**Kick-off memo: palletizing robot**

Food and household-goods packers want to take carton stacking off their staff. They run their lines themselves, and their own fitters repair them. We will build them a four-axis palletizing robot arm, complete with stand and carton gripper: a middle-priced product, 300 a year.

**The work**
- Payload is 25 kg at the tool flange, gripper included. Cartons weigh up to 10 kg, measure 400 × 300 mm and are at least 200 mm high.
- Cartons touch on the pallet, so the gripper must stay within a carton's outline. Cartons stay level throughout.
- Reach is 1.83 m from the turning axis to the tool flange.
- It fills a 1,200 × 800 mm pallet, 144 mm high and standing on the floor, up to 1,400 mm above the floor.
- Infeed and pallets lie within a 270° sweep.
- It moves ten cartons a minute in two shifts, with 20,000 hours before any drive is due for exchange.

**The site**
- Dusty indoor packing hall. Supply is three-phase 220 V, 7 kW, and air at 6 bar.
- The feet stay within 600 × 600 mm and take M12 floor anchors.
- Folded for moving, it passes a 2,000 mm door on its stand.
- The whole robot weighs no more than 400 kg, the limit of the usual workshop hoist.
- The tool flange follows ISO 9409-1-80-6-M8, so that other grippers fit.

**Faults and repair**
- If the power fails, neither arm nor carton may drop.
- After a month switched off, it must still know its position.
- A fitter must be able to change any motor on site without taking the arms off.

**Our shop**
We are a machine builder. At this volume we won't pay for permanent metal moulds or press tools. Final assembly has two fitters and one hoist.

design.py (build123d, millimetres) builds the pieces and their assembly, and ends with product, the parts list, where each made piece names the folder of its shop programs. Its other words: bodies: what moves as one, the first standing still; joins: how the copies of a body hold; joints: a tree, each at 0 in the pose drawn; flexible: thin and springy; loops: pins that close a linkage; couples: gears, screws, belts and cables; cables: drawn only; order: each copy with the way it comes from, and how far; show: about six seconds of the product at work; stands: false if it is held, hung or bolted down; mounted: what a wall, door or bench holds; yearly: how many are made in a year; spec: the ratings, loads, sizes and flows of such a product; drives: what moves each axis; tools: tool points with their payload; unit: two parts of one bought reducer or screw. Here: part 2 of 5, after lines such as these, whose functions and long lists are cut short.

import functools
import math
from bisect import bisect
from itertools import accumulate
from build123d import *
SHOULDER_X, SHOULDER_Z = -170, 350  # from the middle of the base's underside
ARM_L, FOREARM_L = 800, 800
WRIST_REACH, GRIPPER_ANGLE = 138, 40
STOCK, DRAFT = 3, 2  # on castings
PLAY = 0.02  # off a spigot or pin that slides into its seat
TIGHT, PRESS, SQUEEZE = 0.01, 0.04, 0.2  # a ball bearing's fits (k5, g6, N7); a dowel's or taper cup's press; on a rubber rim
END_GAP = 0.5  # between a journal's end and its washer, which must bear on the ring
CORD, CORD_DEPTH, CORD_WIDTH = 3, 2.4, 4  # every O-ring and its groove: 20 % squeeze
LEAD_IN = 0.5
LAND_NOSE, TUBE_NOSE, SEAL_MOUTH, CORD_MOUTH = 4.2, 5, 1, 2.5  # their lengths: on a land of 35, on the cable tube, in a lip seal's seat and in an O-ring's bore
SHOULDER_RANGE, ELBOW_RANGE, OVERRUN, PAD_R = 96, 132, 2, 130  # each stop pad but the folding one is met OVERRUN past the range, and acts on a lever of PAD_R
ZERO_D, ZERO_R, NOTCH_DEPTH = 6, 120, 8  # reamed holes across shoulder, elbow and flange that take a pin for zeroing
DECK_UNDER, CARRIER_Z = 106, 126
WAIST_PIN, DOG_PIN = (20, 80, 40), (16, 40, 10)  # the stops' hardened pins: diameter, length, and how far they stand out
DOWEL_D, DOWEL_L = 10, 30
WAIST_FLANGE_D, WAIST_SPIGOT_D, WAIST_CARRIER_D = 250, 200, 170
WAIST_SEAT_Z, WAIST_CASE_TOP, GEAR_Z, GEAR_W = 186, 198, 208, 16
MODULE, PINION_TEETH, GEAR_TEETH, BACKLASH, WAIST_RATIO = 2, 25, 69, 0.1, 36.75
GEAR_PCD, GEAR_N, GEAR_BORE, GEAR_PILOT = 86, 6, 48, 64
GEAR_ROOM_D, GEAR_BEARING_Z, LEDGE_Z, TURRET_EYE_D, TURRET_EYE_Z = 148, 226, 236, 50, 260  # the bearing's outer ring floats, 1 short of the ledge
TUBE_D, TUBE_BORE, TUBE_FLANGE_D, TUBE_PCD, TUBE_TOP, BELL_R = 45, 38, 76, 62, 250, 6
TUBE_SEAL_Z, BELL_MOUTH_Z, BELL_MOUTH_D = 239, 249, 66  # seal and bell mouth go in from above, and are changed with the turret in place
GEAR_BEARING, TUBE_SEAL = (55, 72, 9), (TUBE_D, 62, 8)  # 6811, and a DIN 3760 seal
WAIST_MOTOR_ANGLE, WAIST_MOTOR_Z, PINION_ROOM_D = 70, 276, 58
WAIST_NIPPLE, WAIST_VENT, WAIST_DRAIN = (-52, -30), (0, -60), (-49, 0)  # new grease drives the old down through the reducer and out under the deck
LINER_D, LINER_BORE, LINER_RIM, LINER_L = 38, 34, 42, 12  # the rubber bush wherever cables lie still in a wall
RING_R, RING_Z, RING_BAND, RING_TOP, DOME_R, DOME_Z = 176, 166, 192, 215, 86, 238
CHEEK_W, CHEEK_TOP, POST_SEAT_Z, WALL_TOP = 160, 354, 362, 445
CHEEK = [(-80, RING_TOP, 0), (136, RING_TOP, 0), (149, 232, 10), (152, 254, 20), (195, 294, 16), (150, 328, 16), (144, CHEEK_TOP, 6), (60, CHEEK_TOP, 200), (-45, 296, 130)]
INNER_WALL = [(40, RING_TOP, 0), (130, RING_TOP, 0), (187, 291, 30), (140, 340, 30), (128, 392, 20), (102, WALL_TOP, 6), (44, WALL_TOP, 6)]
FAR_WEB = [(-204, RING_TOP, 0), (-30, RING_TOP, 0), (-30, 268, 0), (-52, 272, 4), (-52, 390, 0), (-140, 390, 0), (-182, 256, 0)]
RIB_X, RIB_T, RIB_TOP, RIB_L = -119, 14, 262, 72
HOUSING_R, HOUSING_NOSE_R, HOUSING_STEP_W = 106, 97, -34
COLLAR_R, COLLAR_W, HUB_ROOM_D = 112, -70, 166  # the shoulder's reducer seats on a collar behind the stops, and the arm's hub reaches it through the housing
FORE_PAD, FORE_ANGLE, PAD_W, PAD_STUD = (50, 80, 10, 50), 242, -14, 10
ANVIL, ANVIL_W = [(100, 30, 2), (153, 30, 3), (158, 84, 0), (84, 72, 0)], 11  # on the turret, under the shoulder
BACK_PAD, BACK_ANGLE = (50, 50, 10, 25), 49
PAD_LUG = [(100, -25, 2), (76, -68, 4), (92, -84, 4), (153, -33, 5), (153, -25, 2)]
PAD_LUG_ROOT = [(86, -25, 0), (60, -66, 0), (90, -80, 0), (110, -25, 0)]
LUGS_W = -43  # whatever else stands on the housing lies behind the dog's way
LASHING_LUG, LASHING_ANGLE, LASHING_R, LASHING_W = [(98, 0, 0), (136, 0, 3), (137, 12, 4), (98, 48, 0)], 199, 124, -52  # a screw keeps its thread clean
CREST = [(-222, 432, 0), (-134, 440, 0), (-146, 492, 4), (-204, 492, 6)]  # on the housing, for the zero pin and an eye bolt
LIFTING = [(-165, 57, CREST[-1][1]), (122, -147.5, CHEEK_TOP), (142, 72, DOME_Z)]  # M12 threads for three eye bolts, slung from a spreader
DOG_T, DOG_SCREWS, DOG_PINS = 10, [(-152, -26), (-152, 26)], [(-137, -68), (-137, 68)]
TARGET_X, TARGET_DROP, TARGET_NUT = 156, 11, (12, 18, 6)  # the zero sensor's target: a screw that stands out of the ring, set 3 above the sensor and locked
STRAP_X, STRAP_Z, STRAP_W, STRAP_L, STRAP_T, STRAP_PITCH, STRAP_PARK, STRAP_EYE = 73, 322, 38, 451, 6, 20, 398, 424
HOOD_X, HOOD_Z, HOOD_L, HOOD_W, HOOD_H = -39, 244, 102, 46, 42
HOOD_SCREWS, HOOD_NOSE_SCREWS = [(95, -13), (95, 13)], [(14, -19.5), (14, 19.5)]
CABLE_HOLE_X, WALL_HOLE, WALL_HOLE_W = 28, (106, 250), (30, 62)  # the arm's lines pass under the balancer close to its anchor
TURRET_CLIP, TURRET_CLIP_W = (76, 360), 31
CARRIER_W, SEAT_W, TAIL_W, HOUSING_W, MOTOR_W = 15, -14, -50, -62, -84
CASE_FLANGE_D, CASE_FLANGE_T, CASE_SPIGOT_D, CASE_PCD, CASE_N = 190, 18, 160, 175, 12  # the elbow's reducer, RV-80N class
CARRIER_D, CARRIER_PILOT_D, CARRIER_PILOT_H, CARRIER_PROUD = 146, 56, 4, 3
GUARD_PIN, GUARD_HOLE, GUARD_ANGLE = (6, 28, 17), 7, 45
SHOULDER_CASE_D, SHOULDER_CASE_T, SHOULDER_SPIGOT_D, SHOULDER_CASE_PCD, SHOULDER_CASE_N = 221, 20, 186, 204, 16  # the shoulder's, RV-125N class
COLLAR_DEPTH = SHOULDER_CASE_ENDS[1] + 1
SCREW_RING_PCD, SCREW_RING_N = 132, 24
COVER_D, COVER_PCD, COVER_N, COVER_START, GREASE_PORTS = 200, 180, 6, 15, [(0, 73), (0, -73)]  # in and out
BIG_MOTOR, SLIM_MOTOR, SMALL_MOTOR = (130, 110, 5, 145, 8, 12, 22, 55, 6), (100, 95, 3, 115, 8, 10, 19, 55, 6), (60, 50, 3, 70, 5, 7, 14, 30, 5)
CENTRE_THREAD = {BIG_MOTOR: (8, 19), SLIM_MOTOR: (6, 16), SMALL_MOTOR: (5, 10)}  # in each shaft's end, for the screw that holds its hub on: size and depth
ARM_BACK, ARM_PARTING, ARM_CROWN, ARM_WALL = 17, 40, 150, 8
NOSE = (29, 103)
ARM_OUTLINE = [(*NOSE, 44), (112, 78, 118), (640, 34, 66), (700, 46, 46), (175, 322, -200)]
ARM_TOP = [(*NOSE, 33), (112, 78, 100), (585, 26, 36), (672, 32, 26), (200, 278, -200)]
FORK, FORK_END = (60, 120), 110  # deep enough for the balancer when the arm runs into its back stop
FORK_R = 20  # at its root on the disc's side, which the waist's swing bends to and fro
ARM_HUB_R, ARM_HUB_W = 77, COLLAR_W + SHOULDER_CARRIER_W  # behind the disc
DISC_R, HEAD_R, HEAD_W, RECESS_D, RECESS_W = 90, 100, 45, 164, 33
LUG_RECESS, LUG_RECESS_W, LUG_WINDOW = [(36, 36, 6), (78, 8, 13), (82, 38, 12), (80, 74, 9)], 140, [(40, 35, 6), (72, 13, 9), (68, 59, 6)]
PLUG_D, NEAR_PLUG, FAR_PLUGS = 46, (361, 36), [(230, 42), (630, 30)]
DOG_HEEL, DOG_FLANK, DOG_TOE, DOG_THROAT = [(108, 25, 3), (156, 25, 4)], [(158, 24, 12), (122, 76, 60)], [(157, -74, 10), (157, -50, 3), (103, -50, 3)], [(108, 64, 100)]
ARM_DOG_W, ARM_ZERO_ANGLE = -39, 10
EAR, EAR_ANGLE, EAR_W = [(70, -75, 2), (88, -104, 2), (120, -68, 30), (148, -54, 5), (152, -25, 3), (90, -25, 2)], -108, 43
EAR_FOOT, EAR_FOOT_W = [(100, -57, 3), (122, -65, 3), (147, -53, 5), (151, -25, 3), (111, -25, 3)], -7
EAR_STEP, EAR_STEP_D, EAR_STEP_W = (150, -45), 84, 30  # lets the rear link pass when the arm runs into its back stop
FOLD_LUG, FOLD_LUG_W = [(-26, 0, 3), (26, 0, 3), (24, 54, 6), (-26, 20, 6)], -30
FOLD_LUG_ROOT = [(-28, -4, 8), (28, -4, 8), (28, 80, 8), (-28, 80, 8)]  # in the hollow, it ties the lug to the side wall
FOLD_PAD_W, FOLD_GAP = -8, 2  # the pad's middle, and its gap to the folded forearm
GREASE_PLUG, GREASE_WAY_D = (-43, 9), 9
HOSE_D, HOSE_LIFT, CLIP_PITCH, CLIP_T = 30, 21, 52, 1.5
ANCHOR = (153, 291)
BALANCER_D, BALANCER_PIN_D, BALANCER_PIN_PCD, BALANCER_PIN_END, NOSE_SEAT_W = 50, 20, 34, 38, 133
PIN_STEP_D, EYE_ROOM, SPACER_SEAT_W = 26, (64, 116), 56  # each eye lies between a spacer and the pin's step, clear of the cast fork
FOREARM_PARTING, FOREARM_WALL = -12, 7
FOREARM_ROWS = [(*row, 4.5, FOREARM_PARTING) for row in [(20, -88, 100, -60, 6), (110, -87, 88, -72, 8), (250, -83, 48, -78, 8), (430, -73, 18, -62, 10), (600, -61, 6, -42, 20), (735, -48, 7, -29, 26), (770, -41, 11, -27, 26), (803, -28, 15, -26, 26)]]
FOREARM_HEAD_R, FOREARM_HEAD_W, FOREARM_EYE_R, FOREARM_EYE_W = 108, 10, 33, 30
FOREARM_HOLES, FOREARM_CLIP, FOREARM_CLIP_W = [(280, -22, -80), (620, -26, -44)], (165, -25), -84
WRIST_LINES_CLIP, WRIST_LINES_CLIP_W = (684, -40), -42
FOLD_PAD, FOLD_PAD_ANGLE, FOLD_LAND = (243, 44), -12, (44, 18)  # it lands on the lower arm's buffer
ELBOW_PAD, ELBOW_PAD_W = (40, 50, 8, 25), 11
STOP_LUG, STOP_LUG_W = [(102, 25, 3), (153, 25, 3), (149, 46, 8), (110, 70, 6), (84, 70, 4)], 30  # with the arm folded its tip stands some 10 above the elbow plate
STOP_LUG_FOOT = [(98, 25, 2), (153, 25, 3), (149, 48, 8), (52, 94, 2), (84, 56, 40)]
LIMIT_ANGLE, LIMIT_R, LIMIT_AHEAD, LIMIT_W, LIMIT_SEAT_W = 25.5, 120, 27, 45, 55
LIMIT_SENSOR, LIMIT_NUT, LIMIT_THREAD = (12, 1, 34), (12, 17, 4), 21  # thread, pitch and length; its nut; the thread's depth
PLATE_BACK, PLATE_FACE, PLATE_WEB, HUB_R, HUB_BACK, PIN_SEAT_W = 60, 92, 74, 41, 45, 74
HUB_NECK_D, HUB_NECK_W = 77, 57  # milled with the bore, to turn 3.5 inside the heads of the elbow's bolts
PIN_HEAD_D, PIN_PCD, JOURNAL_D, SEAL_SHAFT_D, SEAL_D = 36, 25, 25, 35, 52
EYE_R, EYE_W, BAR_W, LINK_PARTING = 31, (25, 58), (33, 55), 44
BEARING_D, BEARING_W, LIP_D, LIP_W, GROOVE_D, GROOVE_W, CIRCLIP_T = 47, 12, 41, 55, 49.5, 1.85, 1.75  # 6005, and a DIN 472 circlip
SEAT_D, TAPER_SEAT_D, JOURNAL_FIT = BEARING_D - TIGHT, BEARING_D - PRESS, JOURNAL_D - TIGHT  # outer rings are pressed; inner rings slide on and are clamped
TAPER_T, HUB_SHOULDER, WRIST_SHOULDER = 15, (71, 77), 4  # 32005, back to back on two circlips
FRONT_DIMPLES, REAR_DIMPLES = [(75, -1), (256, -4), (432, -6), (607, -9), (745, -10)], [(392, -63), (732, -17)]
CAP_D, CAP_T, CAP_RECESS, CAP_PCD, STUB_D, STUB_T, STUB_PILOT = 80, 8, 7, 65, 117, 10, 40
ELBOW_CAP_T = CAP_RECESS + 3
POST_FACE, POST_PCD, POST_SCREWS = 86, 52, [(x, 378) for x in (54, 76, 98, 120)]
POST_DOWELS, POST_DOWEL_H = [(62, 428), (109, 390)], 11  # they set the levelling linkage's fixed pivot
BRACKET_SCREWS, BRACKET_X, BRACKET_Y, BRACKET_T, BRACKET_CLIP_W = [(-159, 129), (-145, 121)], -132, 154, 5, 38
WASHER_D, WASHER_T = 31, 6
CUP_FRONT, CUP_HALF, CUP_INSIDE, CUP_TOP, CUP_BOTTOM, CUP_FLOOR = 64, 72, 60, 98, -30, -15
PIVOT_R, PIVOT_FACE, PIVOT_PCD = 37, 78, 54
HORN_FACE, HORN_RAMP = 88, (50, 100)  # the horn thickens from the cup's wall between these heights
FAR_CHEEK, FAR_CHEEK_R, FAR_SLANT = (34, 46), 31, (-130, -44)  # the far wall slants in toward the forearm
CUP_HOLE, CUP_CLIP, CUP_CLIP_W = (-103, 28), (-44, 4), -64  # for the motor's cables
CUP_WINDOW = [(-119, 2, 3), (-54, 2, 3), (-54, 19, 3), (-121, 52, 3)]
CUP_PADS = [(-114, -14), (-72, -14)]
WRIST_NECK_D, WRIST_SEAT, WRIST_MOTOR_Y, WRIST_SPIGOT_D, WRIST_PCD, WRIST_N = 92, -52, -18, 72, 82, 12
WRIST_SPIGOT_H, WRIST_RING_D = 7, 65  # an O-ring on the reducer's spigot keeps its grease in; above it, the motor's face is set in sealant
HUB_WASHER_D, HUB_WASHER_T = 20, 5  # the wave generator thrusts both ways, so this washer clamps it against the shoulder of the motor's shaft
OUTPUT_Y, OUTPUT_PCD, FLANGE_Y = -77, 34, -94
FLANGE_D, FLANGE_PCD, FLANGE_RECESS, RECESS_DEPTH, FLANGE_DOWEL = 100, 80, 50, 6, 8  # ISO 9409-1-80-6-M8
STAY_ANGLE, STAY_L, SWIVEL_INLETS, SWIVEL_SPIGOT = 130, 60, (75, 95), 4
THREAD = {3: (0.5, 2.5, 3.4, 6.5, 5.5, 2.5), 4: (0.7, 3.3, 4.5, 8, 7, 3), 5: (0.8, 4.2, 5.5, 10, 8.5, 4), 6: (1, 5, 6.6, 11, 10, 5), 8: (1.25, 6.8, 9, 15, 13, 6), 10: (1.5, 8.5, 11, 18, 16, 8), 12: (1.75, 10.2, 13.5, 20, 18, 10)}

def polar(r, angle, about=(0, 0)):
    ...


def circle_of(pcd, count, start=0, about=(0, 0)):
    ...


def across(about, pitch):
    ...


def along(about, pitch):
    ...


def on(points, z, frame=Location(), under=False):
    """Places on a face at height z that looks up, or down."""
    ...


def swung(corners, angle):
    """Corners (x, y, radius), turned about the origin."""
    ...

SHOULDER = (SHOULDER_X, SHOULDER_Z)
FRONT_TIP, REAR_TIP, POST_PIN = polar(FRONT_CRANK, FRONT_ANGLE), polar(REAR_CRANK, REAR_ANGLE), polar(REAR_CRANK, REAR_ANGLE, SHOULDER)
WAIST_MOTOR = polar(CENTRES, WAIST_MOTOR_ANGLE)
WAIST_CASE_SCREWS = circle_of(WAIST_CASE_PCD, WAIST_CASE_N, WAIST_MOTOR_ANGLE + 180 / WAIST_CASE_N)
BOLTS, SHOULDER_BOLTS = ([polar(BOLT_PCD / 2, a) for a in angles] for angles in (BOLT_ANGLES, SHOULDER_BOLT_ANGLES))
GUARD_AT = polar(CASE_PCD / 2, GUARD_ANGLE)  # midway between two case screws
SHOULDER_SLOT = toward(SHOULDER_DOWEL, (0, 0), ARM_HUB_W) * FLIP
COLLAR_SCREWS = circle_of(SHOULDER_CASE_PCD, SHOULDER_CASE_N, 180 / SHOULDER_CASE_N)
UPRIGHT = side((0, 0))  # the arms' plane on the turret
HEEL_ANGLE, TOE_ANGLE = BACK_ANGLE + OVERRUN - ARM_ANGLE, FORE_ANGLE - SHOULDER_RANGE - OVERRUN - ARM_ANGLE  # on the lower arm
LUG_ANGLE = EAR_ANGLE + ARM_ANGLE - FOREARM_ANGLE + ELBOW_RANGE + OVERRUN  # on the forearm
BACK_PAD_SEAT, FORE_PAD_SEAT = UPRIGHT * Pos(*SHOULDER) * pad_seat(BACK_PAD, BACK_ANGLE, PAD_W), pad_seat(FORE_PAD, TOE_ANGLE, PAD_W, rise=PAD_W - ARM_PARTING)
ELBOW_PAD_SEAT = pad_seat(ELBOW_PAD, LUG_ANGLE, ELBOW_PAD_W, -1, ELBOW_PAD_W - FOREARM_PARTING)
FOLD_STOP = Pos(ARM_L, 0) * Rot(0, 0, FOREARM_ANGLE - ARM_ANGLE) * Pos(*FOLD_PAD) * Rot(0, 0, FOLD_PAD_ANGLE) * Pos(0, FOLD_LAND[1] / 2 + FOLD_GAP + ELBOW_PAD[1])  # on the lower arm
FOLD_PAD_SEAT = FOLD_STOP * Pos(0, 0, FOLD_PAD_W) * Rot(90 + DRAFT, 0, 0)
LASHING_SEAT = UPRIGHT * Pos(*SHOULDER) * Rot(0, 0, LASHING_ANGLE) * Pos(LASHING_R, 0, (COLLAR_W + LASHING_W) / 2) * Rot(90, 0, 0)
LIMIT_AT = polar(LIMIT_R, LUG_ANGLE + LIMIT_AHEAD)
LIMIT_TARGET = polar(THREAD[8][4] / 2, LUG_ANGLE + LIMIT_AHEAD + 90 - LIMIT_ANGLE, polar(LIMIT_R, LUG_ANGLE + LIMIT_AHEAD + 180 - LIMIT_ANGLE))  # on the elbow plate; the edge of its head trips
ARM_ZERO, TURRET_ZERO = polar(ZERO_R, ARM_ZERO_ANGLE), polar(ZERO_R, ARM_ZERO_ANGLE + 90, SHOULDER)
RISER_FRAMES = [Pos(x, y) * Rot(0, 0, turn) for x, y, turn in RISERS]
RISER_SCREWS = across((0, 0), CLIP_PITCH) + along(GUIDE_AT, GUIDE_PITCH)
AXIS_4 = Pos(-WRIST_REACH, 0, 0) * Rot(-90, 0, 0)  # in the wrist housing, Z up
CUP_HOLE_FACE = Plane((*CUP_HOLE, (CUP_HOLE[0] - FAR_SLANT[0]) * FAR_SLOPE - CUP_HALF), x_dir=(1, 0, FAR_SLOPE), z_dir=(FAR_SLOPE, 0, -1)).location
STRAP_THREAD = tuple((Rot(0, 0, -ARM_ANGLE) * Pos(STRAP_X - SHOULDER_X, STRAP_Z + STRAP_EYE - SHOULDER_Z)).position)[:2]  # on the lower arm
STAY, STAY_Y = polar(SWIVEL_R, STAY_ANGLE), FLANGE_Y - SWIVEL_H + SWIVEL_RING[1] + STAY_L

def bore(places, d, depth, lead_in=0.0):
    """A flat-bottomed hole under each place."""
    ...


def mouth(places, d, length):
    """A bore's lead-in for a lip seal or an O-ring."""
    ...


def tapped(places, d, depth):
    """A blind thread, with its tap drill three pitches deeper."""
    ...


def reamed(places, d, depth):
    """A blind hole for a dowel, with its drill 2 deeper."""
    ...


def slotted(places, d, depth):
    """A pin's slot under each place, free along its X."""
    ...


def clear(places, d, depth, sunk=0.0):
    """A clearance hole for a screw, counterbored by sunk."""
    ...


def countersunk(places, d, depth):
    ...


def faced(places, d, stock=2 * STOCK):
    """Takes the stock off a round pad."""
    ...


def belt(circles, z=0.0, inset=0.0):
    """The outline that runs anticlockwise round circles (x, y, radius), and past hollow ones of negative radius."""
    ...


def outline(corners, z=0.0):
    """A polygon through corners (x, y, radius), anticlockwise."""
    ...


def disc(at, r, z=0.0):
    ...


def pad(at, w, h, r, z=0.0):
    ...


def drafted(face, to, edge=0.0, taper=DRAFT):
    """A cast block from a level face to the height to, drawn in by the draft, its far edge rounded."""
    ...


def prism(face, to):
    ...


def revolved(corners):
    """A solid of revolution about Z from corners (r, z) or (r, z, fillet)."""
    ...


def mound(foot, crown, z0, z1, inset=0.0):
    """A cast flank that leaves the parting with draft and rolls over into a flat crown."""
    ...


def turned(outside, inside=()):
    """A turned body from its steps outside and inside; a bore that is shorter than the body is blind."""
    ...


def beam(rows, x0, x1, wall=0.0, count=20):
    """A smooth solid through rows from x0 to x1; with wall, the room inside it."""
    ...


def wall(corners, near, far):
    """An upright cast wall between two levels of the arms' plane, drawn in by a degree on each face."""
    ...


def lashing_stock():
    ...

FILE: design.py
@functools.cache
def turret_casting():
    with BuildPart() as turret:
        low = RING_Z - STOCK
        add(revolved([(0, RING_TOP), (0, low), (RING_R - 2, low), (RING_R - 1, RING_BAND - 4, 2), (RING_R + 1.5, RING_BAND, 2), (RING_R + 2, RING_BAND + 10, 1), (RING_R + 3.5, RING_BAND + 12, 1), (RING_R + 4, RING_TOP)]))
        lands = [drafted(outline([(0, 0, 0), (*polar(260, middle - half), 0), (*polar(260, middle + half), 0)], RING_TOP), low - 1, taper=4) for middle, half in ((0, 19), (180, 39))]  # for the target and the dog
        lightening = revolved([(138, low), (165, low), (162, RING_TOP - 12, 5), (141, RING_TOP - 12, 5)]) - lands
        add(lightening, mode=Mode.SUBTRACT)
        add(revolved([(0, RING_TOP - 1), (DOME_R + 4, RING_TOP - 1), (DOME_R, DOME_Z, 8), (50, DOME_Z, 3), (47, TURRET_EYE_Z, 4), (0, TURRET_EYE_Z)]))
        add(drafted(pad(WAIST_MOTOR, BIG_MOTOR[0] + 6, BIG_MOTOR[0] + 6, 14, RING_TOP), WAIST_MOTOR_Z + STOCK, taper=1.5))
        add(Pos(*WAIST_MOTOR) * revolved([(0, RING_TOP + 3), (24, RING_TOP + 3), (25, DOME_Z), (42, DOME_Z, 6), (44, WAIST_MOTOR_Z + STOCK), (0, WAIST_MOTOR_Z + STOCK)]), mode=Mode.SUBTRACT)
        add(drafted(disc(LIFTING[2], 17, RING_TOP - 1), DOME_Z, taper=4))
        # the far cheek, with the shoulder reducer's housing and the lugs of its pads
        add(UPRIGHT * prism(outline(FAR_WEB, HOUSING_W + 4), SEAT_W - 4))
        add(Solid.make_loft([pad((-177, 38), 54, 40, 0, RING_TOP).outer_wire(), pad((-160, 38), 20, 34, 0, RING_Z + 6).outer_wire()]))
        add(Solid.make_loft([pad((RIB_X, 24 - RIB_L / 2), RIB_T, RIB_L, 2, RING_TOP - 1).outer_wire(), pad((RIB_X, 19), RIB_T - 4, 10, 2, RIB_TOP).outer_wire()]))
        add([UPRIGHT * prism(disc(SHOULDER, r, COLLAR_W - STOCK), w) for r, w in ((COLLAR_R, LUGS_W), (HOUSING_R, HOUSING_STEP_W), (HOUSING_NOSE_R, SEAT_W + STOCK))])
        add(UPRIGHT * prism(outline(CREST, COLLAR_W), LUGS_W))
        about = UPRIGHT * Pos(*SHOULDER)
        add(about * prism(outline(swung(LASHING_LUG, LASHING_ANGLE), COLLAR_W), LASHING_W))
        add(lashing_stock())
        for corners, face in ((PAD_LUG, PAD_W + BACK_PAD[0] / 2), (PAD_LUG_ROOT, SEAT_W - 4)):
            add(about * prism(outline(swung(corners, BACK_ANGLE), HOUSING_W + 4), face))
        plan = pad((SHOULDER_X, -(ANVIL_W + HOUSING_W + 5) / 2), 200, ANVIL_W - HOUSING_W - 5, 0, RING_TOP)
        add((about * prism(outline(swung(ANVIL, FORE_ANGLE), HOUSING_W), ANVIL_W + 1)) & (drafted(plan, SHOULDER_Z) + drafted(plan, RING_Z)))
        for d, w in ((SHOULDER_SPIGOT_D, COLLAR_W + COLLAR_DEPTH - STOCK), (HUB_ROOM_D, SEAT_W + STOCK)):
            add(UPRIGHT * drafted(disc(SHOULDER, d / 2 - STOCK, COLLAR_W - STOCK), w, taper=1), mode=Mode.SUBTRACT)
        # the near cheek and the inner wall, a fork for the balancer
        add(wall(CHEEK, CHEEK_W + 5, 133))
        add(wall(INNER_WALL, 60, 32))
        add(drafted(pad((92, -95), 84, 100, 8, RING_TOP), RING_TOP + 12))
        add(UPRIGHT * prism(disc(ANCHOR, 24, FORK[1]), 140))
        add(UPRIGHT * prism(disc(ANCHOR, 24, 50), FORK[0]))
        add(UPRIGHT * prism(outline([(46, POST_SEAT_Z, 3), (131, POST_SEAT_Z, 3), (125, 392, 20), (100, WALL_TOP - 3, 3), (47, WALL_TOP - 3, 3)], 50), PLATE_BACK + STOCK))
        add(UPRIGHT * prism(pad((WALL_HOLE[0], WALL_HOLE[1] - 8), 50, 66, 6, WALL_HOLE_W[0]), WALL_HOLE_W[1]))
        bore(on([WALL_HOLE], WALL_HOLE_W[1], UPRIGHT), LINER_D, WALL_HOLE_W[1] - WALL_HOLE_W[0])
        add(UPRIGHT * prism(disc(TURRET_CLIP, 11, TURRET_CLIP_W), 40))
        # the reducer's room, cast short of its size
        rooms = [(WAIST_FLANGE_D / 2 + 1, WAIST_SEAT_Z), (WAIST_SPIGOT_D / 2, WAIST_CASE_TOP + 2), (GEAR_ROOM_D / 2, RING_TOP), (0, 0)]
        floors = [low] + [z - STOCK for _, z in rooms[:-1]]
        add(revolved([(0, low), *(c for (r, _), z0, z1 in zip(rooms[:-1], floors, floors[1:]) for c in ((r - STOCK + 0.5, z0), (r - STOCK - 1, z1))), (0, floors[-1])]), mode=Mode.SUBTRACT)
    return turret.part


def make_turret():
    with BuildPart() as turret:
        add(turret_casting())
        # waist reducer, centre gear and bearing, from below
        under = lambda z: on([(0, 0)], z, under=True)
        faced(under(RING_Z), 2 * RING_R + 20)
        bore(under(RING_Z), WAIST_FLANGE_D + 2, WAIST_SEAT_Z - RING_Z)
        bore(under(WAIST_SEAT_Z), WAIST_SPIGOT_D, WAIST_CASE_TOP + 2 - WAIST_SEAT_Z)
        mouth(under(WAIST_SEAT_Z), WAIST_SPIGOT_D, CORD_MOUTH)
        bore(under(WAIST_CASE_TOP), GEAR_ROOM_D, GEAR_BEARING_Z - WAIST_CASE_TOP)
        bore(under(GEAR_BEARING_Z), GEAR_BEARING[1], LEDGE_Z - GEAR_BEARING_Z, LEAD_IN)
        bore(under(LEDGE_Z), TURRET_EYE_D, TUBE_SEAL_Z - LEDGE_Z)
        tapped(on(WAIST_CASE_SCREWS, WAIST_SEAT_Z, under=True), 10, 19)
        tapped(on(DOG_SCREWS, RING_Z, under=True), 12, 23)
        reamed(on(DOG_PINS, RING_Z, under=True), DOG_PIN[0] - PRESS, DOG_PIN[1] - DOG_PIN[2])
        tapped(on([(TARGET_X, 0)], RING_Z, under=True), 12, 19)
        # the tube's seal and the bell mouth, from above
        bore(on([(0, 0)], WAIST_MOTOR_Z + STOCK), BELL_MOUTH_D, WAIST_MOTOR_Z + STOCK - BELL_MOUTH_Z)
        bore(on([(0, 0)], BELL_MOUTH_Z), TUBE_SEAL[1], BELL_MOUTH_Z - TUBE_SEAL_Z)
        mouth(on([(0, 0)], BELL_MOUTH_Z), TUBE_SEAL[1], SEAL_MOUTH)
        # waist motor
        add(prism(pad(WAIST_MOTOR, BIG_MOTOR[0] + 10, BIG_MOTOR[0] + 10, 0, WAIST_MOTOR_Z), WAIST_MOTOR_Z + 2 * STOCK), mode=Mode.SUBTRACT)
        bore(on([WAIST_MOTOR], WAIST_MOTOR_Z), BIG_MOTOR[1], BIG_MOTOR[2] + CORD_DEPTH, LEAD_IN)
        bore(on([WAIST_MOTOR], WAIST_MOTOR_Z), PINION_ROOM_D, WAIST_MOTOR_Z - WAIST_CASE_TOP)
        tapped(on(circle_of(BIG_MOTOR[3], 4, 45, WAIST_MOTOR), WAIST_MOTOR_Z), 8, 16)
        bore(on([WAIST_NIPPLE, WAIST_VENT], DOME_Z), 6, DOME_Z - GEAR_BEARING_Z)
        tapped([Pos(*at) for at in LIFTING], 12, 23)
        # shoulder reducer, from the far side
        collar = on([SHOULDER], COLLAR_W, UPRIGHT, True)
        faced(on([SHOULDER], SEAT_W, UPRIGHT), 2 * HOUSING_NOSE_R + 2, STOCK)
        faced(collar, 2 * COLLAR_R + 2, STOCK)
        bore(collar, HUB_ROOM_D, SEAT_W - COLLAR_W)
        bore(collar, SHOULDER_SPIGOT_D, COLLAR_DEPTH, LEAD_IN)
        tapped(on(COLLAR_SCREWS, COLLAR_W, UPRIGHT * Pos(*SHOULDER), True), 10, 18)
        tapped([BACK_PAD_SEAT], BACK_PAD[2], PAD_STUD + 2)
        add(lashing_stock(), mode=Mode.SUBTRACT)
        tapped([LASHING_SEAT], 8, 12)
        bore(on([TURRET_ZERO], LUGS_W, UPRIGHT), ZERO_D, LUGS_W - COLLAR_W)
        # near cheek
        add(UPRIGHT * prism(pad((60, RING_TOP + 80), 320, 160, 0, CHEEK_W), CHEEK_W + 6), mode=Mode.SUBTRACT)
        bore(on([ANCHOR], CHEEK_W, UPRIGHT), PLUG_D, 8)
        bore(on([ANCHOR], CHEEK_W, UPRIGHT), PIN_STEP_D, CHEEK_W - SPACER_SEAT_W)
        bore(on([ANCHOR], CHEEK_W, UPRIGHT), BALANCER_PIN_D, CHEEK_W - 25)
        tapped(on(circle_of(BALANCER_PIN_PCD, 4, 45, ANCHOR), CHEEK_W - 8, UPRIGHT), 4, 10)
        tapped(on(along((STRAP_X, STRAP_Z), STRAP_PITCH), CHEEK_W, UPRIGHT), 6, 12)
        tapped(on(HOOD_SCREWS, CHEEK_W, UPRIGHT * Pos(HOOD_X, HOOD_Z)), 5, 12)
        tapped(on(HOOD_NOSE_SCREWS, CHEEK_W, UPRIGHT * Pos(HOOD_X, HOOD_Z)), 3, 9)
        bore(on([(CABLE_HOLE_X, HOOD_Z)], CHEEK_W, UPRIGHT), LINER_D, 30)
        bore(on([(CABLE_HOLE_X, HOOD_Z)], CHEEK_W, UPRIGHT), LINER_RIM + 0.5, 2)
        add(UPRIGHT * prism(pad((88, (POST_SEAT_Z + WALL_TOP) / 2), 100, WALL_TOP - POST_SEAT_Z + 2, 0, PLATE_BACK), PLATE_BACK + STOCK), mode=Mode.SUBTRACT)
        tapped(on(POST_SCREWS, PLATE_BACK, UPRIGHT), 8, 16)
        bore(on(POST_DOWELS, PLATE_BACK, UPRIGHT), DOWEL_D, 30)
        tapped(on([TURRET_CLIP], TURRET_CLIP_W, UPRIGHT, True), 6, 12)
    return turret.part


@functools.cache
def post_casting():
    left, right, low = POST_SCREWS[0][0] - 3, POST_SCREWS[-1][0] + 3, POST_SEAT_Z + 9
    with BuildPart() as post:
        add(drafted(belt([(*POST_PIN, 36), (28 - 150, 410, -152), (left, low, 9), (right, low, 9), (97, 445, 10)], PLATE_BACK - STOCK), POST_FACE - 4, 3))
        add(drafted(disc(POST_PIN, 34, POST_FACE - 8), POST_FACE + STOCK))
        add(drafted(belt([(52, 403, 7), (104, 403, 7), (88, 440, 7), (46, 438, 7)], POST_FACE - 4), POST_FACE - 14, 3, 8), mode=Mode.SUBTRACT)
    return post.part


def make_post():
    with BuildPart() as post:
        add(post_casting())
        faced(on([POST_PIN], PLATE_BACK, under=True), 400)
        faced(on([POST_PIN], POST_FACE), 80)
        bore(on([POST_PIN], POST_FACE), PIN_HEAD_D, POST_FACE - PLATE_BACK, LEAD_IN)
        tapped(on(circle_of(POST_PCD, 6, 0, POST_PIN), POST_FACE), 4, 11)
        clear(on(POST_SCREWS, POST_FACE - 4), 8, 30, 8)
        reamed(on(POST_DOWELS, PLATE_BACK, under=True), DOWEL_D, POST_DOWEL_H + 1)
    return post.part


# ---------------------------------------------------------------- lower arm


def arm_shell(inset=0.0):
    back = [(x, y, r - 10) for x, y, r in ARM_OUTLINE]
    return mound(ARM_OUTLINE, ARM_TOP, ARM_PARTING, ARM_CROWN - inset, inset) + mound(ARM_OUTLINE, back, ARM_PARTING, ARM_BACK + inset, inset)


@functools.cache
def lower_arm_outside():
    foot = belt([(0, 0, DISC_R), (150, 25, 45), (150, 60, 40), (*NOSE, 36)], ARM_PARTING)
    head = belt([(ARM_L, 0, HEAD_R), (540, 20, 40), (560, -231, -200)], ARM_PARTING)
    with BuildPart() as arm:
        add(arm_shell())
        add([drafted(foot, FORK[0], 3), drafted(foot, ARM_BACK + 1, 3)])
        add([drafted(head, HEAD_W, 2), drafted(head, ARM_BACK + 1, 3)])
        add(drafted(disc((0, 0), ARM_HUB_R, ARM_BACK + 4), ARM_HUB_W - STOCK))
        add(drafted(disc((ARM_L, 0), CARRIER_D / 2 + 4, ARM_BACK + 4), CARRIER_W - STOCK, taper=8))
        dog = outline(swung(DOG_HEEL, HEEL_ANGLE) + DOG_FLANK + swung(DOG_TOE, TOE_ANGLE) + DOG_THROAT, ARM_PARTING)
        add([drafted(dog, ARM_DOG_W), drafted(dog, ARM_PARTING + 3)])
        ear, ear_foot = (Pos(ARM_L, 0) * outline(swung(corners, EAR_ANGLE), ARM_PARTING) for corners in (EAR, EAR_FOOT))
        add([drafted(ear, EAR_W), drafted(ear, ARM_BACK + 2), drafted(ear_foot, EAR_FOOT_W)])
        fold_lug = FOLD_STOP * Pos(0, (FOLD_PAD_W - ARM_PARTING) * math.tan(math.radians(DRAFT))) * outline(FOLD_LUG, ARM_PARTING)
        add(drafted(fold_lug, FOLD_LUG_W))
    return arm.part


@functools.cache
def lower_arm_room():
    """The hollow, less the root of the folding stop's lug and the boss of the zero hole."""
    with BuildPart() as room:
        add(arm_shell(ARM_WALL) & prism(pad(((FORK_END + 12 + 700) / 2, 40), 700 - FORK_END - 12, 400, 0), 200))
        add(drafted(FOLD_STOP * outline(FOLD_LUG_ROOT, ARM_BACK), ARM_PARTING - 2), mode=Mode.SUBTRACT)
        add(drafted(pad((ARM_L - ZERO_R + 8, -8), 40, 40, 8, ARM_BACK), ARM_PARTING - 2), mode=Mode.SUBTRACT)
    return room.part


def fork_slot():
    """The gap for the balancer between the disc and the near lug, and the window in the lug."""
    with BuildPart() as slot:
        add(Rot(90, 0, 0) * prism(outline([(FORK_END - 300, FORK[0], 6), (FORK_END, FORK[0], FORK_R), (FORK_END, FORK[1], 6), (FORK_END - 300, FORK[1], 6)], -200), 200))
        add(prism(belt(LUG_WINDOW, FORK[1] - 5), ARM_CROWN + 10))
        add(prism(belt(LUG_RECESS, LUG_RECESS_W), ARM_CROWN + 10))
    return slot.part

def make_lower_arm():
    with BuildPart() as arm:
        add(lower_arm_outside())
        add([lower_arm_room(), fork_slot()], mode=Mode.SUBTRACT)
        axes = [(0, 0), (ARM_L, 0)]
        seats = on(axes[:1], ARM_HUB_W, under=True) + on(axes[1:], CARRIER_W, under=True)
        faced(seats, CARRIER_D + 20)
        bore(seats, CARRIER_PILOT_D, CARRIER_PILOT_H + 1, LEAD_IN)
        tapped(on(SHOULDER_BOLTS, ARM_HUB_W, under=True), 12, 23)
        slotted([SHOULDER_SLOT], DOWEL_D, DOWEL_L / 2 + 1)
        reamed(on([ARM_ZERO], ARM_DOG_W, under=True) + on([(ARM_L - ZERO_R, 0)], ARM_BACK, under=True), ZERO_D, 14)
        tapped([FORE_PAD_SEAT], FORE_PAD[2], PAD_STUD + 2)
        bore(on([GREASE_PLUG], FORK[0]), 10, 14)
        bore(on([GREASE_PLUG], FORK[0]), THREAD[10][1], FORK[0] - CARRIER_W)
        bore(on([GREASE_PLUG], ARM_HUB_W, under=True), GREASE_WAY_D, CARRIER_W - ARM_HUB_W)
        # head
        faced(on(axes[1:], RECESS_W), RECESS_D, 120)
        bore(on(axes[1:], RECESS_W), STUB_PILOT, RECESS_W - CARRIER_W, LEAD_IN)
        clear(on([(ARM_L + x, y) for x, y in BOLTS], RECESS_W), 10, 20)
        clear(on(circle_of(SCREW_RING_PCD, SCREW_RING_N, 0, axes[1]), RECESS_W), 6, 20)
        faced(on([EAR_STEP], EAR_STEP_W, Pos(ARM_L, 0) * Rot(0, 0, EAR_ANGLE)), EAR_STEP_D, HEAD_W - EAR_STEP_W)
        # the balancer's pin
        bore(on([NOSE], ARM_CROWN), PLUG_D, ARM_CROWN - NOSE_SEAT_W)
        bore(on([NOSE], ARM_CROWN), PIN_STEP_D, ARM_CROWN - SPACER_SEAT_W)
        bore(on([NOSE], ARM_CROWN), BALANCER_PIN_D, ARM_CROWN - 10)
        bore(on(circle_of(BALANCER_PIN_PCD, 4, 45, NOSE), NOSE_SEAT_W), 4, NOSE_SEAT_W - FORK[1])
        bore(on([NEAR_PLUG], ARM_CROWN) + on(FAR_PLUGS, ARM_BACK, under=True), PLUG_D, ARM_WALL + 2)
        bore([at for riser in RISER_FRAMES for at in on(RISER_SCREWS, ARM_CROWN, riser)], 5, ARM_WALL + 6)
        tapped([FOLD_PAD_SEAT], ELBOW_PAD[2], PAD_STUD + 2)
        bore(on([STRAP_THREAD], ARM_CROWN), 6, ARM_WALL + 6)  # takes the transport screw
    return arm.part


# ---------------------------------------------------------------- forearm


@functools.cache
def forearm_outside():
    head, eye = disc((0, 0), FOREARM_HEAD_R, FOREARM_PARTING), disc((FOREARM_L, 0), FOREARM_EYE_R + 1, FOREARM_PARTING)
    lug = belt([(2, 124, 10), (-14, 92, 10), (34, 92, 10)], FOREARM_PARTING)
    with BuildPart() as arm:
        add(beam(FOREARM_ROWS, FOREARM_ROWS[0][0], FOREARM_ROWS[-1][0]))
        add([drafted(head, FOREARM_HEAD_W, 2), drafted(head, HOUSING_W - STOCK)])
        add([drafted(eye, FOREARM_EYE_W + STOCK), drafted(eye, -FOREARM_EYE_W - STOCK)])
        add(drafted(lug, -40, 3))
        stop, foot = (outline(swung(corners, LUG_ANGLE), FOREARM_PARTING) for corners in (STOP_LUG, STOP_LUG_FOOT))
        crown = revolved([(0, FOREARM_PARTING), (PAD_R + 28, FOREARM_PARTING), (PAD_R + 26, STOP_LUG_W + 1, 20), (0, STOP_LUG_W + 1)])
        add([drafted(foot, FOREARM_HEAD_W - 3), drafted(foot, -36), drafted(stop, STOP_LUG_W) & crown])
        land = Pos(*FOLD_PAD) * Rot(0, 0, FOLD_PAD_ANGLE) * pad((0, 0), *FOLD_LAND, 4, FOREARM_PARTING)
        add([drafted(land, FOREARM_HEAD_W, 2), drafted(land, -26, 2)])
        add(drafted(disc(WRIST_LINES_CLIP, 10, -20), WRIST_LINES_CLIP_W, taper=5))
        add(drafted(pad(FOREARM_CLIP, 32, CLIP_PITCH + 26, 10, -55), FOREARM_CLIP_W, 2, 5))
        for x, y, w in FOREARM_HOLES:
            add(drafted(disc((x, y), LINER_RIM / 2 + 4, w + 14), w, taper=8))
    return arm.part


@functools.cache
def forearm_room():
    """The hollow, and the holes by which the wrist's cables go in and out."""
    with BuildPart() as room:
        add(beam(FOREARM_ROWS, 116, 745, FOREARM_WALL))
        add(drafted(disc(WRIST_LINES_CLIP, 10, WRIST_LINES_CLIP_W), -22, taper=5), mode=Mode.SUBTRACT)
        for hole in FOREARM_HOLES:
            add(prism(disc(hole, LINER_D / 2, FOREARM_PARTING - 5), -100))
    return room.part


def groove_floors(low, high):
    """Where the grooves of two circlips begin, whose outer faces lie at low and high."""
    return low + CIRCLIP_T - GROOVE_W, high - CIRCLIP_T


def taper_seat(centre, back, face, shoulders):
    """One bore through a hub for a pair of taper roller bearings, with the grooves of the circlips between them."""
    bore(on([centre], face), TAPER_SEAT_D, face - back)
    for floor in groove_floors(*shoulders):
        bore(on([centre], floor, under=True), GROOVE_D, GROOVE_W)


def make_forearm():
    with BuildPart() as arm:
        add(forearm_outside())
        add(forearm_room(), mode=Mode.SUBTRACT)
        # the elbow reducer's seat
        faced(on([(0, 0)], SEAT_W), CASE_FLANGE_D + 3, 30)
        faced(on([(0, 0)], HOUSING_W, under=True), 2 * FOREARM_HEAD_R, 20)
        bore(on([(0, 0)], SEAT_W), CASE_SPIGOT_D, SEAT_W - HOUSING_W)
        mouth(on([(0, 0)], SEAT_W) + on([(0, 0)], HOUSING_W, under=True), CASE_SPIGOT_D, CORD_MOUTH)
        tapped(on(circle_of(CASE_PCD, CASE_N), SEAT_W), 8, 19)
        reamed(on([GUARD_AT], SEAT_W), GUARD_PIN[0] - PRESS, GUARD_PIN[1] - GUARD_PIN[2])
        tapped(on(circle_of(COVER_PCD, COVER_N, COVER_START), HOUSING_W, under=True), 8, 19)
        eye_faces = on([(FOREARM_L, 0)], FOREARM_EYE_W) + on([(FOREARM_L, 0)], -FOREARM_EYE_W, under=True)
        faced(eye_faces, 80)
        bore(eye_faces, SEAL_D, 8)
        mouth(eye_faces, SEAL_D, SEAL_MOUTH)
        taper_seat((FOREARM_L, 0), -FOREARM_EYE_W, FOREARM_EYE_W, (-WRIST_SHOULDER, WRIST_SHOULDER))
        tapped(on(across(FOREARM_CLIP, CLIP_PITCH), FOREARM_CLIP_W, under=True) + on([WRIST_LINES_CLIP], WRIST_LINES_CLIP_W, under=True), 5, 10)
        bore(on([(0, ZERO_R)], 0), ZERO_D, 40)
        tapped([ELBOW_PAD_SEAT], ELBOW_PAD[2], PAD_STUD + 2)
        bore(on([LIMIT_AT], STOP_LUG_W), LIMIT_SENSOR[0], LIMIT_THREAD)
        bore(on([LIMIT_AT], STOP_LUG_W), LIMIT_SENSOR[0] - LIMIT_SENSOR[1], 70)
    return arm.part


# ---------------------------------------------------------------- levelling linkage

PLATE_OUTLINE = [(3, -56, 34), (105, 48, 200), (238, 113, 8), (226, 159, 8), (110, 102, 250), (-75, 100, 200), (-192, 161, 6), (-213, 122, 6), (-110, 70, 150)]
PLATE_POCKET = [(2, -36, 12), (100, 55, 200), (186, 97, 7), (176, 125, 7), (112, 94, 240), (-77, 92, 130), (-126, 117, 6), (-138, 94, 6), (-104, 77, 100)]
PLATE_SLOT = [polar(63, a) for a in (54, 90, 126)]


def arc_slot(points, width, z):
    with BuildSketch(Plane.XY.offset(z)) as slot:
        SlotArc(Edge.make_three_point_arc(*points), width)
    return slot.sketch.face()


def pin_seat(tips):
    """A link pin's head sits in the back of the boss, and six screws hold it from the face."""
    faced(on(tips, PLATE_FACE), 70)
    faced(on(tips, PLATE_BACK, under=True), 70)
    bore(on(tips, PLATE_BACK, under=True), PIN_HEAD_D, PIN_SEAT_W - PLATE_BACK, LEAD_IN)
    bore(on(tips, PLATE_FACE), 5, PLATE_FACE - PIN_SEAT_W)
    clear(on([p for tip in tips for p in circle_of(PIN_PCD, 6, 0, tip)], PLATE_FACE), 4, PLATE_FACE - PIN_SEAT_W, 4)


@functools.cache
def elbow_plate_casting():
    parting = PLATE_BACK + 2
    with BuildPart() as plate:
        add(drafted(outline(PLATE_OUTLINE, parting), PLATE_FACE - 3, 3))
        add(drafted(outline(PLATE_POCKET, PLATE_FACE - 3), PLATE_WEB, 3, 6), mode=Mode.SUBTRACT)
        add([drafted(disc((0, 0), HUB_R + 2.5, parting), PLATE_FACE + STOCK), drafted(disc((0, 0), HUB_R, parting), HUB_BACK - STOCK)])
        for tip, r in ((FRONT_TIP, 28), (REAR_TIP, 33)):
            add([drafted(disc(tip, r, parting), PLATE_FACE + STOCK), drafted(disc(tip, r, parting), PLATE_BACK - STOCK)])
        add(drafted(arc_slot(PLATE_SLOT, 14, PLATE_WEB), parting + 5, taper=8), mode=Mode.SUBTRACT)
        add(drafted(disc(LIMIT_TARGET, 11, parting), LIMIT_SEAT_W - STOCK, taper=8))
    return plate.part


def make_elbow_plate():
    with BuildPart() as plate:
        add(elbow_plate_casting())
        pin_seat([FRONT_TIP, REAR_TIP])
        faced(on([(0, 0)], PLATE_FACE) + on([(0, 0)], HUB_BACK, under=True), 100)
        taper_seat((0, 0), HUB_BACK, PLATE_FACE, HUB_SHOULDER)
        bore(on([(0, 0)], HUB_BACK, under=True), SEAL_D, 8)
        mouth(on([(0, 0)], HUB_BACK, under=True), SEAL_D, SEAL_MOUTH)
        add(revolved([(HUB_NECK_D / 2, HUB_BACK), (HUB_R + STOCK, HUB_BACK), (HUB_R + STOCK, HUB_NECK_W), (HUB_NECK_D / 2, HUB_NECK_W)]), mode=Mode.SUBTRACT)
        bore(on([(0, 0)], PLATE_FACE), TAPER_SEAT_D, 2, 2 * LEAD_IN)
        tapped(on(circle_of(CAP_PCD, 6, 30), PLATE_FACE), 4, 10)
        tapped(on(BRACKET_SCREWS, PLATE_FACE - 3), 5, 13)
        faced(on([LIMIT_TARGET], LIMIT_SEAT_W, under=True), 30)
        tapped(on([LIMIT_TARGET], LIMIT_SEAT_W, under=True), 8, 12)
    return plate.part


FRONT_BAR = [(0, -20, 6), (FOREARM_L, -28, 6), (FOREARM_L, 9, 6), (0, 18, 6)]
REAR_BAR = [(0, -24, 6), (375, -113, 1000), (ARM_L, -28, 6), (ARM_L, 20, 6), (400, -60, 1000), (0, 27, 6)]  # bowed to pass the lower arm's head
REAR_POCKETS = [[(92, -19), (215, -47), (335, -61)], [(450, -61), (575, -47), (690, -25)]]


def link_casting(bar, length, pockets=()):
    with BuildPart() as link:
        add([drafted(outline(bar, LINK_PARTING), w, 3) for w in BAR_W])
        for eye in (disc((0, 0), EYE_R, LINK_PARTING), disc((length, 0), EYE_R, LINK_PARTING)):
            add([drafted(eye, EYE_W[0] - STOCK), drafted(eye, EYE_W[1] + STOCK)])
        for pocket in pockets:
            add(drafted(arc_slot(pocket, 28, BAR_W[1]), BAR_W[1] - 8, 3, 8), mode=Mode.SUBTRACT)
    return link.part


@functools.cache
def front_link_casting():
    return link_casting(FRONT_BAR, FOREARM_L)


@functools.cache
def rear_link_casting():
    return link_casting(REAR_BAR, ARM_L, REAR_POCKETS)


def link(casting, length, dimples):
    with BuildPart() as part:
        add(casting)
        eyes = [(0, 0), (length, 0)]
        faced(on(eyes, EYE_W[1]) + on(eyes, EYE_W[0], under=True), 70)
        bore(on(eyes, EYE_W[1]), LIP_D, EYE_W[1] - LIP_W)
        bore(on(eyes, EYE_W[0], under=True), SEAT_D, LIP_W - EYE_W[0], LEAD_IN)
        bore(on(eyes, LIP_W - 2 * BEARING_W), GROOVE_D, GROOVE_W)
        bore(on(dimples, BAR_W[1]), 15, 3)
        tapped(on(dimples, BAR_W[1] - 3), 6, 10)
    return part.part


def make_front_link():
    return link(front_link_casting(), FOREARM_L, FRONT_DIMPLES)


def make_rear_link():
    return link(rear_link_casting(), ARM_L, REAR_DIMPLES)


# ---------------------------------------------------------------- wrist


def cup_plan(front, half, far, y0, y1):
    """The cup seen from above, round in front and open to the rear, from height y0 to y1."""
    with BuildPart() as plan:
        with BuildSketch(AXIS_4 * Plane.XY.offset(y0).location):
            with BuildLine():
                EllipticalCenterArc((0, 0), front, half, start_angle=90, arc_size=180)
                Polyline((0, -half), (WRIST_REACH + 50, -half), (WRIST_REACH + 50, far), (WRIST_REACH + FAR_SLANT[1], far), (WRIST_REACH + FAR_SLANT[0], half), (0, half))
            make_face()
        extrude(amount=y1 - y0)
    return plan.part


@functools.cache
def wrist_casting():
    flanks = outline([(-230, CUP_BOTTOM - 5, 0), (0, CUP_BOTTOM - 5, 0), (0, 30, 0), (-76, 46, 150), (-138, CUP_TOP, 0), (-230, CUP_TOP, 0)], -CUP_HALF - 1)
    horn = belt([(*FRONT_TIP, 26), (-136, 58, 6), (-100, 58, 8), (-20, 222, -170)], CUP_INSIDE)
    ramp = outline([(HORN_RAMP[0], 0, 0), (200, 0, 0), (200, HORN_FACE, 0), (HORN_RAMP[1], HORN_FACE, 60), (HORN_RAMP[0], CUP_HALF - 1, 0)], -300)
    with BuildPart() as cup:
        add(cup_plan(CUP_FRONT, CUP_HALF, FAR_CHEEK[1], CUP_BOTTOM - 2, CUP_TOP + 2) & prism(flanks, CUP_HALF + 1))
        add(Rot(0, 90, 0) * prism(outline([(0, CUP_BOTTOM, 0), (-100, CUP_BOTTOM + 3, 0), (-100, -60, 0), (100, -60, 0), (100, CUP_BOTTOM + 3, 0)], -300), 100), mode=Mode.SUBTRACT)  # draft under the floor
        add(cup_plan(CUP_FRONT - 9, CUP_INSIDE, FAR_CHEEK[0], CUP_FLOOR, CUP_TOP + 10), mode=Mode.SUBTRACT)
        add(prism(pad((0, 0), 150, 200, 0, -FAR_CHEEK[0]), CUP_INSIDE), mode=Mode.SUBTRACT)  # room for the forearm
        add(prism(horn, HORN_FACE + 1) & (Plane.YZ.location * prism(ramp, 0)))
        add(prism(disc(FRONT_TIP, 28, PLATE_BACK - STOCK), CUP_HALF))
        add(drafted(disc(FRONT_TIP, 28, CUP_HALF), PLATE_FACE + STOCK))
        add([prism(disc((0, 0), PIVOT_R, CUP_INSIDE), CUP_HALF), drafted(disc((0, 0), PIVOT_R, CUP_HALF), PIVOT_FACE + STOCK)])
        add(prism(disc((0, 0), FAR_CHEEK_R, -FAR_CHEEK[0]), -FAR_CHEEK[1]))
        add(drafted(disc(CUP_CLIP, 11, 1 - FAR_CHEEK[1]), CUP_CLIP_W, taper=8))
        add(prism(outline(CUP_WINDOW), HORN_FACE), mode=Mode.SUBTRACT)
        bore([CUP_HOLE_FACE * Pos(0, 0, 1)], LINER_D, LINER_L + 3)
        for spot in CUP_PADS:
            add(drafted(pad(spot, 16, 22, 4, CUP_HALF - 1), CUP_HALF + 3, taper=8))
        add(AXIS_4 * revolved([(0, WRIST_SEAT - STOCK - 2), (WRIST_NECK_D / 2, WRIST_SEAT - STOCK), (WRIST_NECK_D / 2, CUP_BOTTOM - 4), (WRIST_NECK_D / 2 + 6, CUP_BOTTOM + 4), (0, CUP_BOTTOM + 4)]))
        add(AXIS_4 * prism(belt([(*STAY, 8), (*polar(36, STAY_ANGLE), 9)], STAY_Y - STOCK), CUP_BOTTOM + 4))
        bore(on([(0, 0)], CUP_FLOOR, AXIS_4), SMALL_MOTOR[1] - 2 * STOCK, 60)
        bore(on([(0, 0)], WRIST_SEAT + 5, AXIS_4), WRIST_SPIGOT_D - 2 * STOCK, 20)
    return cup.part


def make_wrist_housing():
    with BuildPart() as cup:
        add(wrist_casting())
        pin_seat([FRONT_TIP])
        faced(on([(0, 0)], PIVOT_FACE), 84)
        bore(on([(0, 0)], PIVOT_FACE), SEAL_SHAFT_D + 1, PIVOT_FACE, LEAD_IN)
        bore(on([(0, 0)], -FAR_CHEEK[1], under=True), SEAL_SHAFT_D, FAR_CHEEK[1], LEAD_IN)
        tapped(on([CUP_CLIP], CUP_CLIP_W, under=True), 5, 10)
        tapped(on(circle_of(PIVOT_PCD, 4, 45), PIVOT_FACE), 4, 11)
        tapped(on([p for spot in CUP_PADS for p in across(spot, 10)], CUP_HALF + 3), 4, 7)
        # motor and reducer
        axis = lambda y, under=False: on([(0, 0)], y, AXIS_4, under)
        faced(axis(WRIST_MOTOR_Y), 86)
        bore(axis(WRIST_MOTOR_Y), SMALL_MOTOR[1], 30, LEAD_IN)
        tapped(on(circle_of(SMALL_MOTOR[3], 4, 45), WRIST_MOTOR_Y, AXIS_4), 5, 11)
        faced(axis(WRIST_SEAT, True), 100)
        bore(axis(WRIST_SEAT, True), WRIST_SPIGOT_D, WRIST_SPIGOT_H + CORD_DEPTH, LEAD_IN)
        tapped(on(circle_of(WRIST_PCD, WRIST_N), WRIST_SEAT, AXIS_4, True), 4, 13)
        faced(on([STAY], STAY_Y, AXIS_4, True), 20)
        tapped(on([STAY], STAY_Y, AXIS_4, True), 6, 12)
        bore(on([(FLANGE_D / 2, 0)], CUP_FLOOR, AXIS_4), ZERO_D, 25)
    return cup.part


# ---------------------------------------------------------------- turned pieces: steps of (diameter, from, to) outside and inside

# Every land on which a lip seal runs is hardened to 50 HRC and plunge-ground.
PIN_END = LIP_W - 2 * BEARING_W + END_GAP
LINK_PIN = [(JOURNAL_FIT, PIN_END, LIP_W), (31, LIP_W, PLATE_BACK - 1), (PIN_HEAD_D - PLAY, PLATE_BACK - 1, PIN_SEAT_W)]
POST_PIN_STEPS = [*LINK_PIN[:2], (PIN_HEAD_D - PLAY, PLATE_BACK - 1, POST_FACE), (66, POST_FACE, POST_FACE + CAP_T)]
STUB_TOP = HUB_SHOULDER[1] + TAPER_T
ELBOW_STUB = [(STUB_PILOT - PLAY, RECESS_W - 3, RECESS_W), (STUB_D, RECESS_W, RECESS_W + STUB_T), (SEAL_SHAFT_D, RECESS_W + STUB_T, HUB_SHOULDER[0] - TAPER_T, (0, LAND_NOSE)),
              (JOURNAL_FIT, HUB_SHOULDER[0] - TAPER_T, STUB_TOP - END_GAP)]
ELBOW_CAP = [(CAP_D, PLATE_FACE, PLATE_FACE + ELBOW_CAP_T)], [(BEARING_D, PLATE_FACE, PLATE_FACE + CAP_RECESS)]
WRIST_BACK, FAR_WASHER_W = WRIST_SHOULDER + TAPER_T, -FAR_CHEEK[1]
WRIST_SHAFT = [(JOURNAL_FIT, FAR_WASHER_W + END_GAP, WRIST_BACK), (SEAL_SHAFT_D, WRIST_BACK, CUP_INSIDE, (LAND_NOSE, 0)), (SEAL_SHAFT_D + 1 - PLAY, CUP_INSIDE, PIVOT_FACE), (2 * PIVOT_R - 2, PIVOT_FACE, PIVOT_FACE + CAP_T)]
SHAFT_NECK = (26, BAR_W[0] - 2, BAR_W[1] + 2)  # lets the front link pass until the forearm is 29.2 degrees above level
WRIST_SPACER = [(SEAL_SHAFT_D - PLAY, FAR_WASHER_W, -WRIST_BACK, (0, LAND_NOSE))], [(JOURNAL_D, FAR_WASHER_W, -WRIST_BACK)]  # it slides in the far cheek, so the end screw doesn't load the fork
# Each is ground to its measured pair of bearings, 0.02 short, for a preload of about 1 kN.
ELBOW_CONE_SPACER, WRIST_CONE_SPACER = (([(30, *ends)], [(JOURNAL_D + 0.1, *ends)]) for ends in (HUB_SHOULDER, (-WRIST_SHOULDER, WRIST_SHOULDER)))
FORK_SPACER = [(PIN_STEP_D - 0.1, SPACER_SEAT_W, EYE_ROOM[0])], [(BALANCER_PIN_D + 0.5, SPACER_SEAT_W, EYE_ROOM[0])]
END_WASHER, HUB_WASHER = [(WASHER_D, 0, WASHER_T)], [(HUB_WASHER_D, 0, HUB_WASHER_T)]
NOSE_PIN_STEPS, ANCHOR_PIN_STEPS = ([(BALANCER_PIN_D - PLAY, BALANCER_PIN_END, EYE_ROOM[1]), (PIN_STEP_D - PLAY, EYE_ROOM[1], seat), (PLUG_D - 1, seat, seat + CAP_T)] for seat in (NOSE_SEAT_W, CHEEK_W - CAP_T))
CABLE_TUBE = [(TUBE_FLANGE_D, DECK_UNDER - 6, DECK_UNDER), (TUBE_D - PLAY, DECK_UNDER, TUBE_TOP, (0, TUBE_NOSE))], [(TUBE_BORE, DECK_UNDER - 6, TUBE_TOP)]
BELL_MOUTH = [(BELL_MOUTH_D + 2 * PRESS, BELL_MOUTH_Z, TURRET_EYE_Z)], [(TUBE_D + 1, BELL_MOUTH_Z, TUBE_TOP + 1), (TUBE_BORE - 1, TUBE_TOP + 1, TURRET_EYE_Z)]
PINION_SEAT = WAIST_MOTOR_Z - BIG_MOTOR[7] - END_GAP
PINION = ([(MODULE * (PINION_TEETH + 2), GEAR_Z - 1, GEAR_Z + GEAR_W + 1), (40, GEAR_Z + GEAR_W + 1, WAIST_MOTOR_Z - BIG_MOTOR[2] - 2)],
          [(WASHER_D + 1, GEAR_Z - 1, PINION_SEAT), (BIG_MOTOR[6], PINION_SEAT, WAIST_MOTOR_Z - BIG_MOTOR[2] - 2)])
CENTRE_GEAR = ([(MODULE * (GEAR_TEETH + 2), GEAR_Z, GEAR_Z + GEAR_W), (60, GEAR_Z + GEAR_W, GEAR_BEARING_Z), (GEAR_BEARING[0] + TIGHT, GEAR_BEARING_Z, LEDGE_Z - 1)],
               [(GEAR_PILOT, GEAR_Z, GEAR_Z + 4), (GEAR_BORE, GEAR_Z + 4, LEDGE_Z - 1)])
TOOL_FLANGE = [(FLANGE_D, FLANGE_Y, OUTPUT_Y), (20 - PLAY, OUTPUT_Y, OUTPUT_Y + 3)], [(FLANGE_RECESS, FLANGE_Y, FLANGE_Y + RECESS_DEPTH)]


def make_link_pin():
    with BuildPart() as pin:
        add(turned(LINK_PIN))
        tapped(on([(0, 0)], PIN_END, under=True), 8, 17)
        tapped(on(circle_of(PIN_PCD, 6), PIN_SEAT_W), 4, 8)
    return pin.part


def make_post_pin():
    with BuildPart() as pin:
        add(turned(POST_PIN_STEPS))
        tapped(on([(0, 0)], PIN_END, under=True), 8, 17)
        clear(on(circle_of(POST_PCD, 6), POST_FACE + CAP_T), 4, CAP_T, 4)
    return pin.part


def make_elbow_stub():
    with BuildPart() as stub:
        add(turned(ELBOW_STUB))
        tapped(on([(0, 0)], ELBOW_STUB[-1][2]), 8, 17)
        clear(on(BOLTS, RECESS_W + STUB_T), 10, STUB_T)
    return stub.part


def make_elbow_cap():
    with BuildPart() as cap:
        add(turned(*ELBOW_CAP))
        clear(on(circle_of(CAP_PCD, 6, 30), PLATE_FACE + ELBOW_CAP_T), 4, ELBOW_CAP_T, 4)
    return cap.part


def make_wrist_shaft():
    with BuildPart() as shaft:
        add(turned(WRIST_SHAFT))
        d, z0, z1 = SHAFT_NECK
        add(revolved([(d / 2, z0), (d, z0), (d, z1), (d / 2, z1)]), mode=Mode.SUBTRACT)
        tapped(on([(0, 0)], WRIST_SHAFT[0][1], under=True), 8, 17)
        clear(on(circle_of(PIVOT_PCD, 4, 45), PIVOT_FACE + CAP_T), 4, CAP_T, 4)
    return shaft.part


def make_spacer(steps):
    with BuildPart() as spacer:
        add(turned(*steps))
    return spacer.part


def make_end_washer():
    with BuildPart() as washer:
        add(turned(END_WASHER))
        countersunk(on([(0, 0)], WASHER_T), 8, WASHER_T)
    return washer.part


def make_hub_washer():
    with BuildPart() as washer:
        add(turned(HUB_WASHER))
        countersunk(on([(0, 0)], HUB_WASHER_T), CENTRE_THREAD[SMALL_MOTOR][0], HUB_WASHER_T)
    return washer.part


def balancer_pin(steps):
    with BuildPart() as pin:
        add(turned(steps))
        clear(on(circle_of(BALANCER_PIN_PCD, 4, 45), steps[-1][2]), 4, CAP_T, 4)
        tapped(on([(0, 0)], steps[-1][2]), 6, 12)  # for the puller
    return pin.part


def make_nose_pin():
    return balancer_pin(NOSE_PIN_STEPS)


def make_anchor_pin():
    return balancer_pin(ANCHOR_PIN_STEPS)


def motor_flange_steps(motor):
    """With the reducer's and the motor's spigots, the fits leave the motor's shaft at most 0.03 off the reducer's axis."""
    floor, end = MOTOR_W + motor[2] + 1, TAIL_W - 1
    return [(COVER_D, MOTOR_W, HOUSING_W), (CASE_SPIGOT_D - PLAY, HOUSING_W, end)], [(motor[1], MOTOR_W, floor), (42, floor, HOUSING_W + 2), (SEAL_D, HOUSING_W + 2, end, (0, SEAL_MOUTH))]
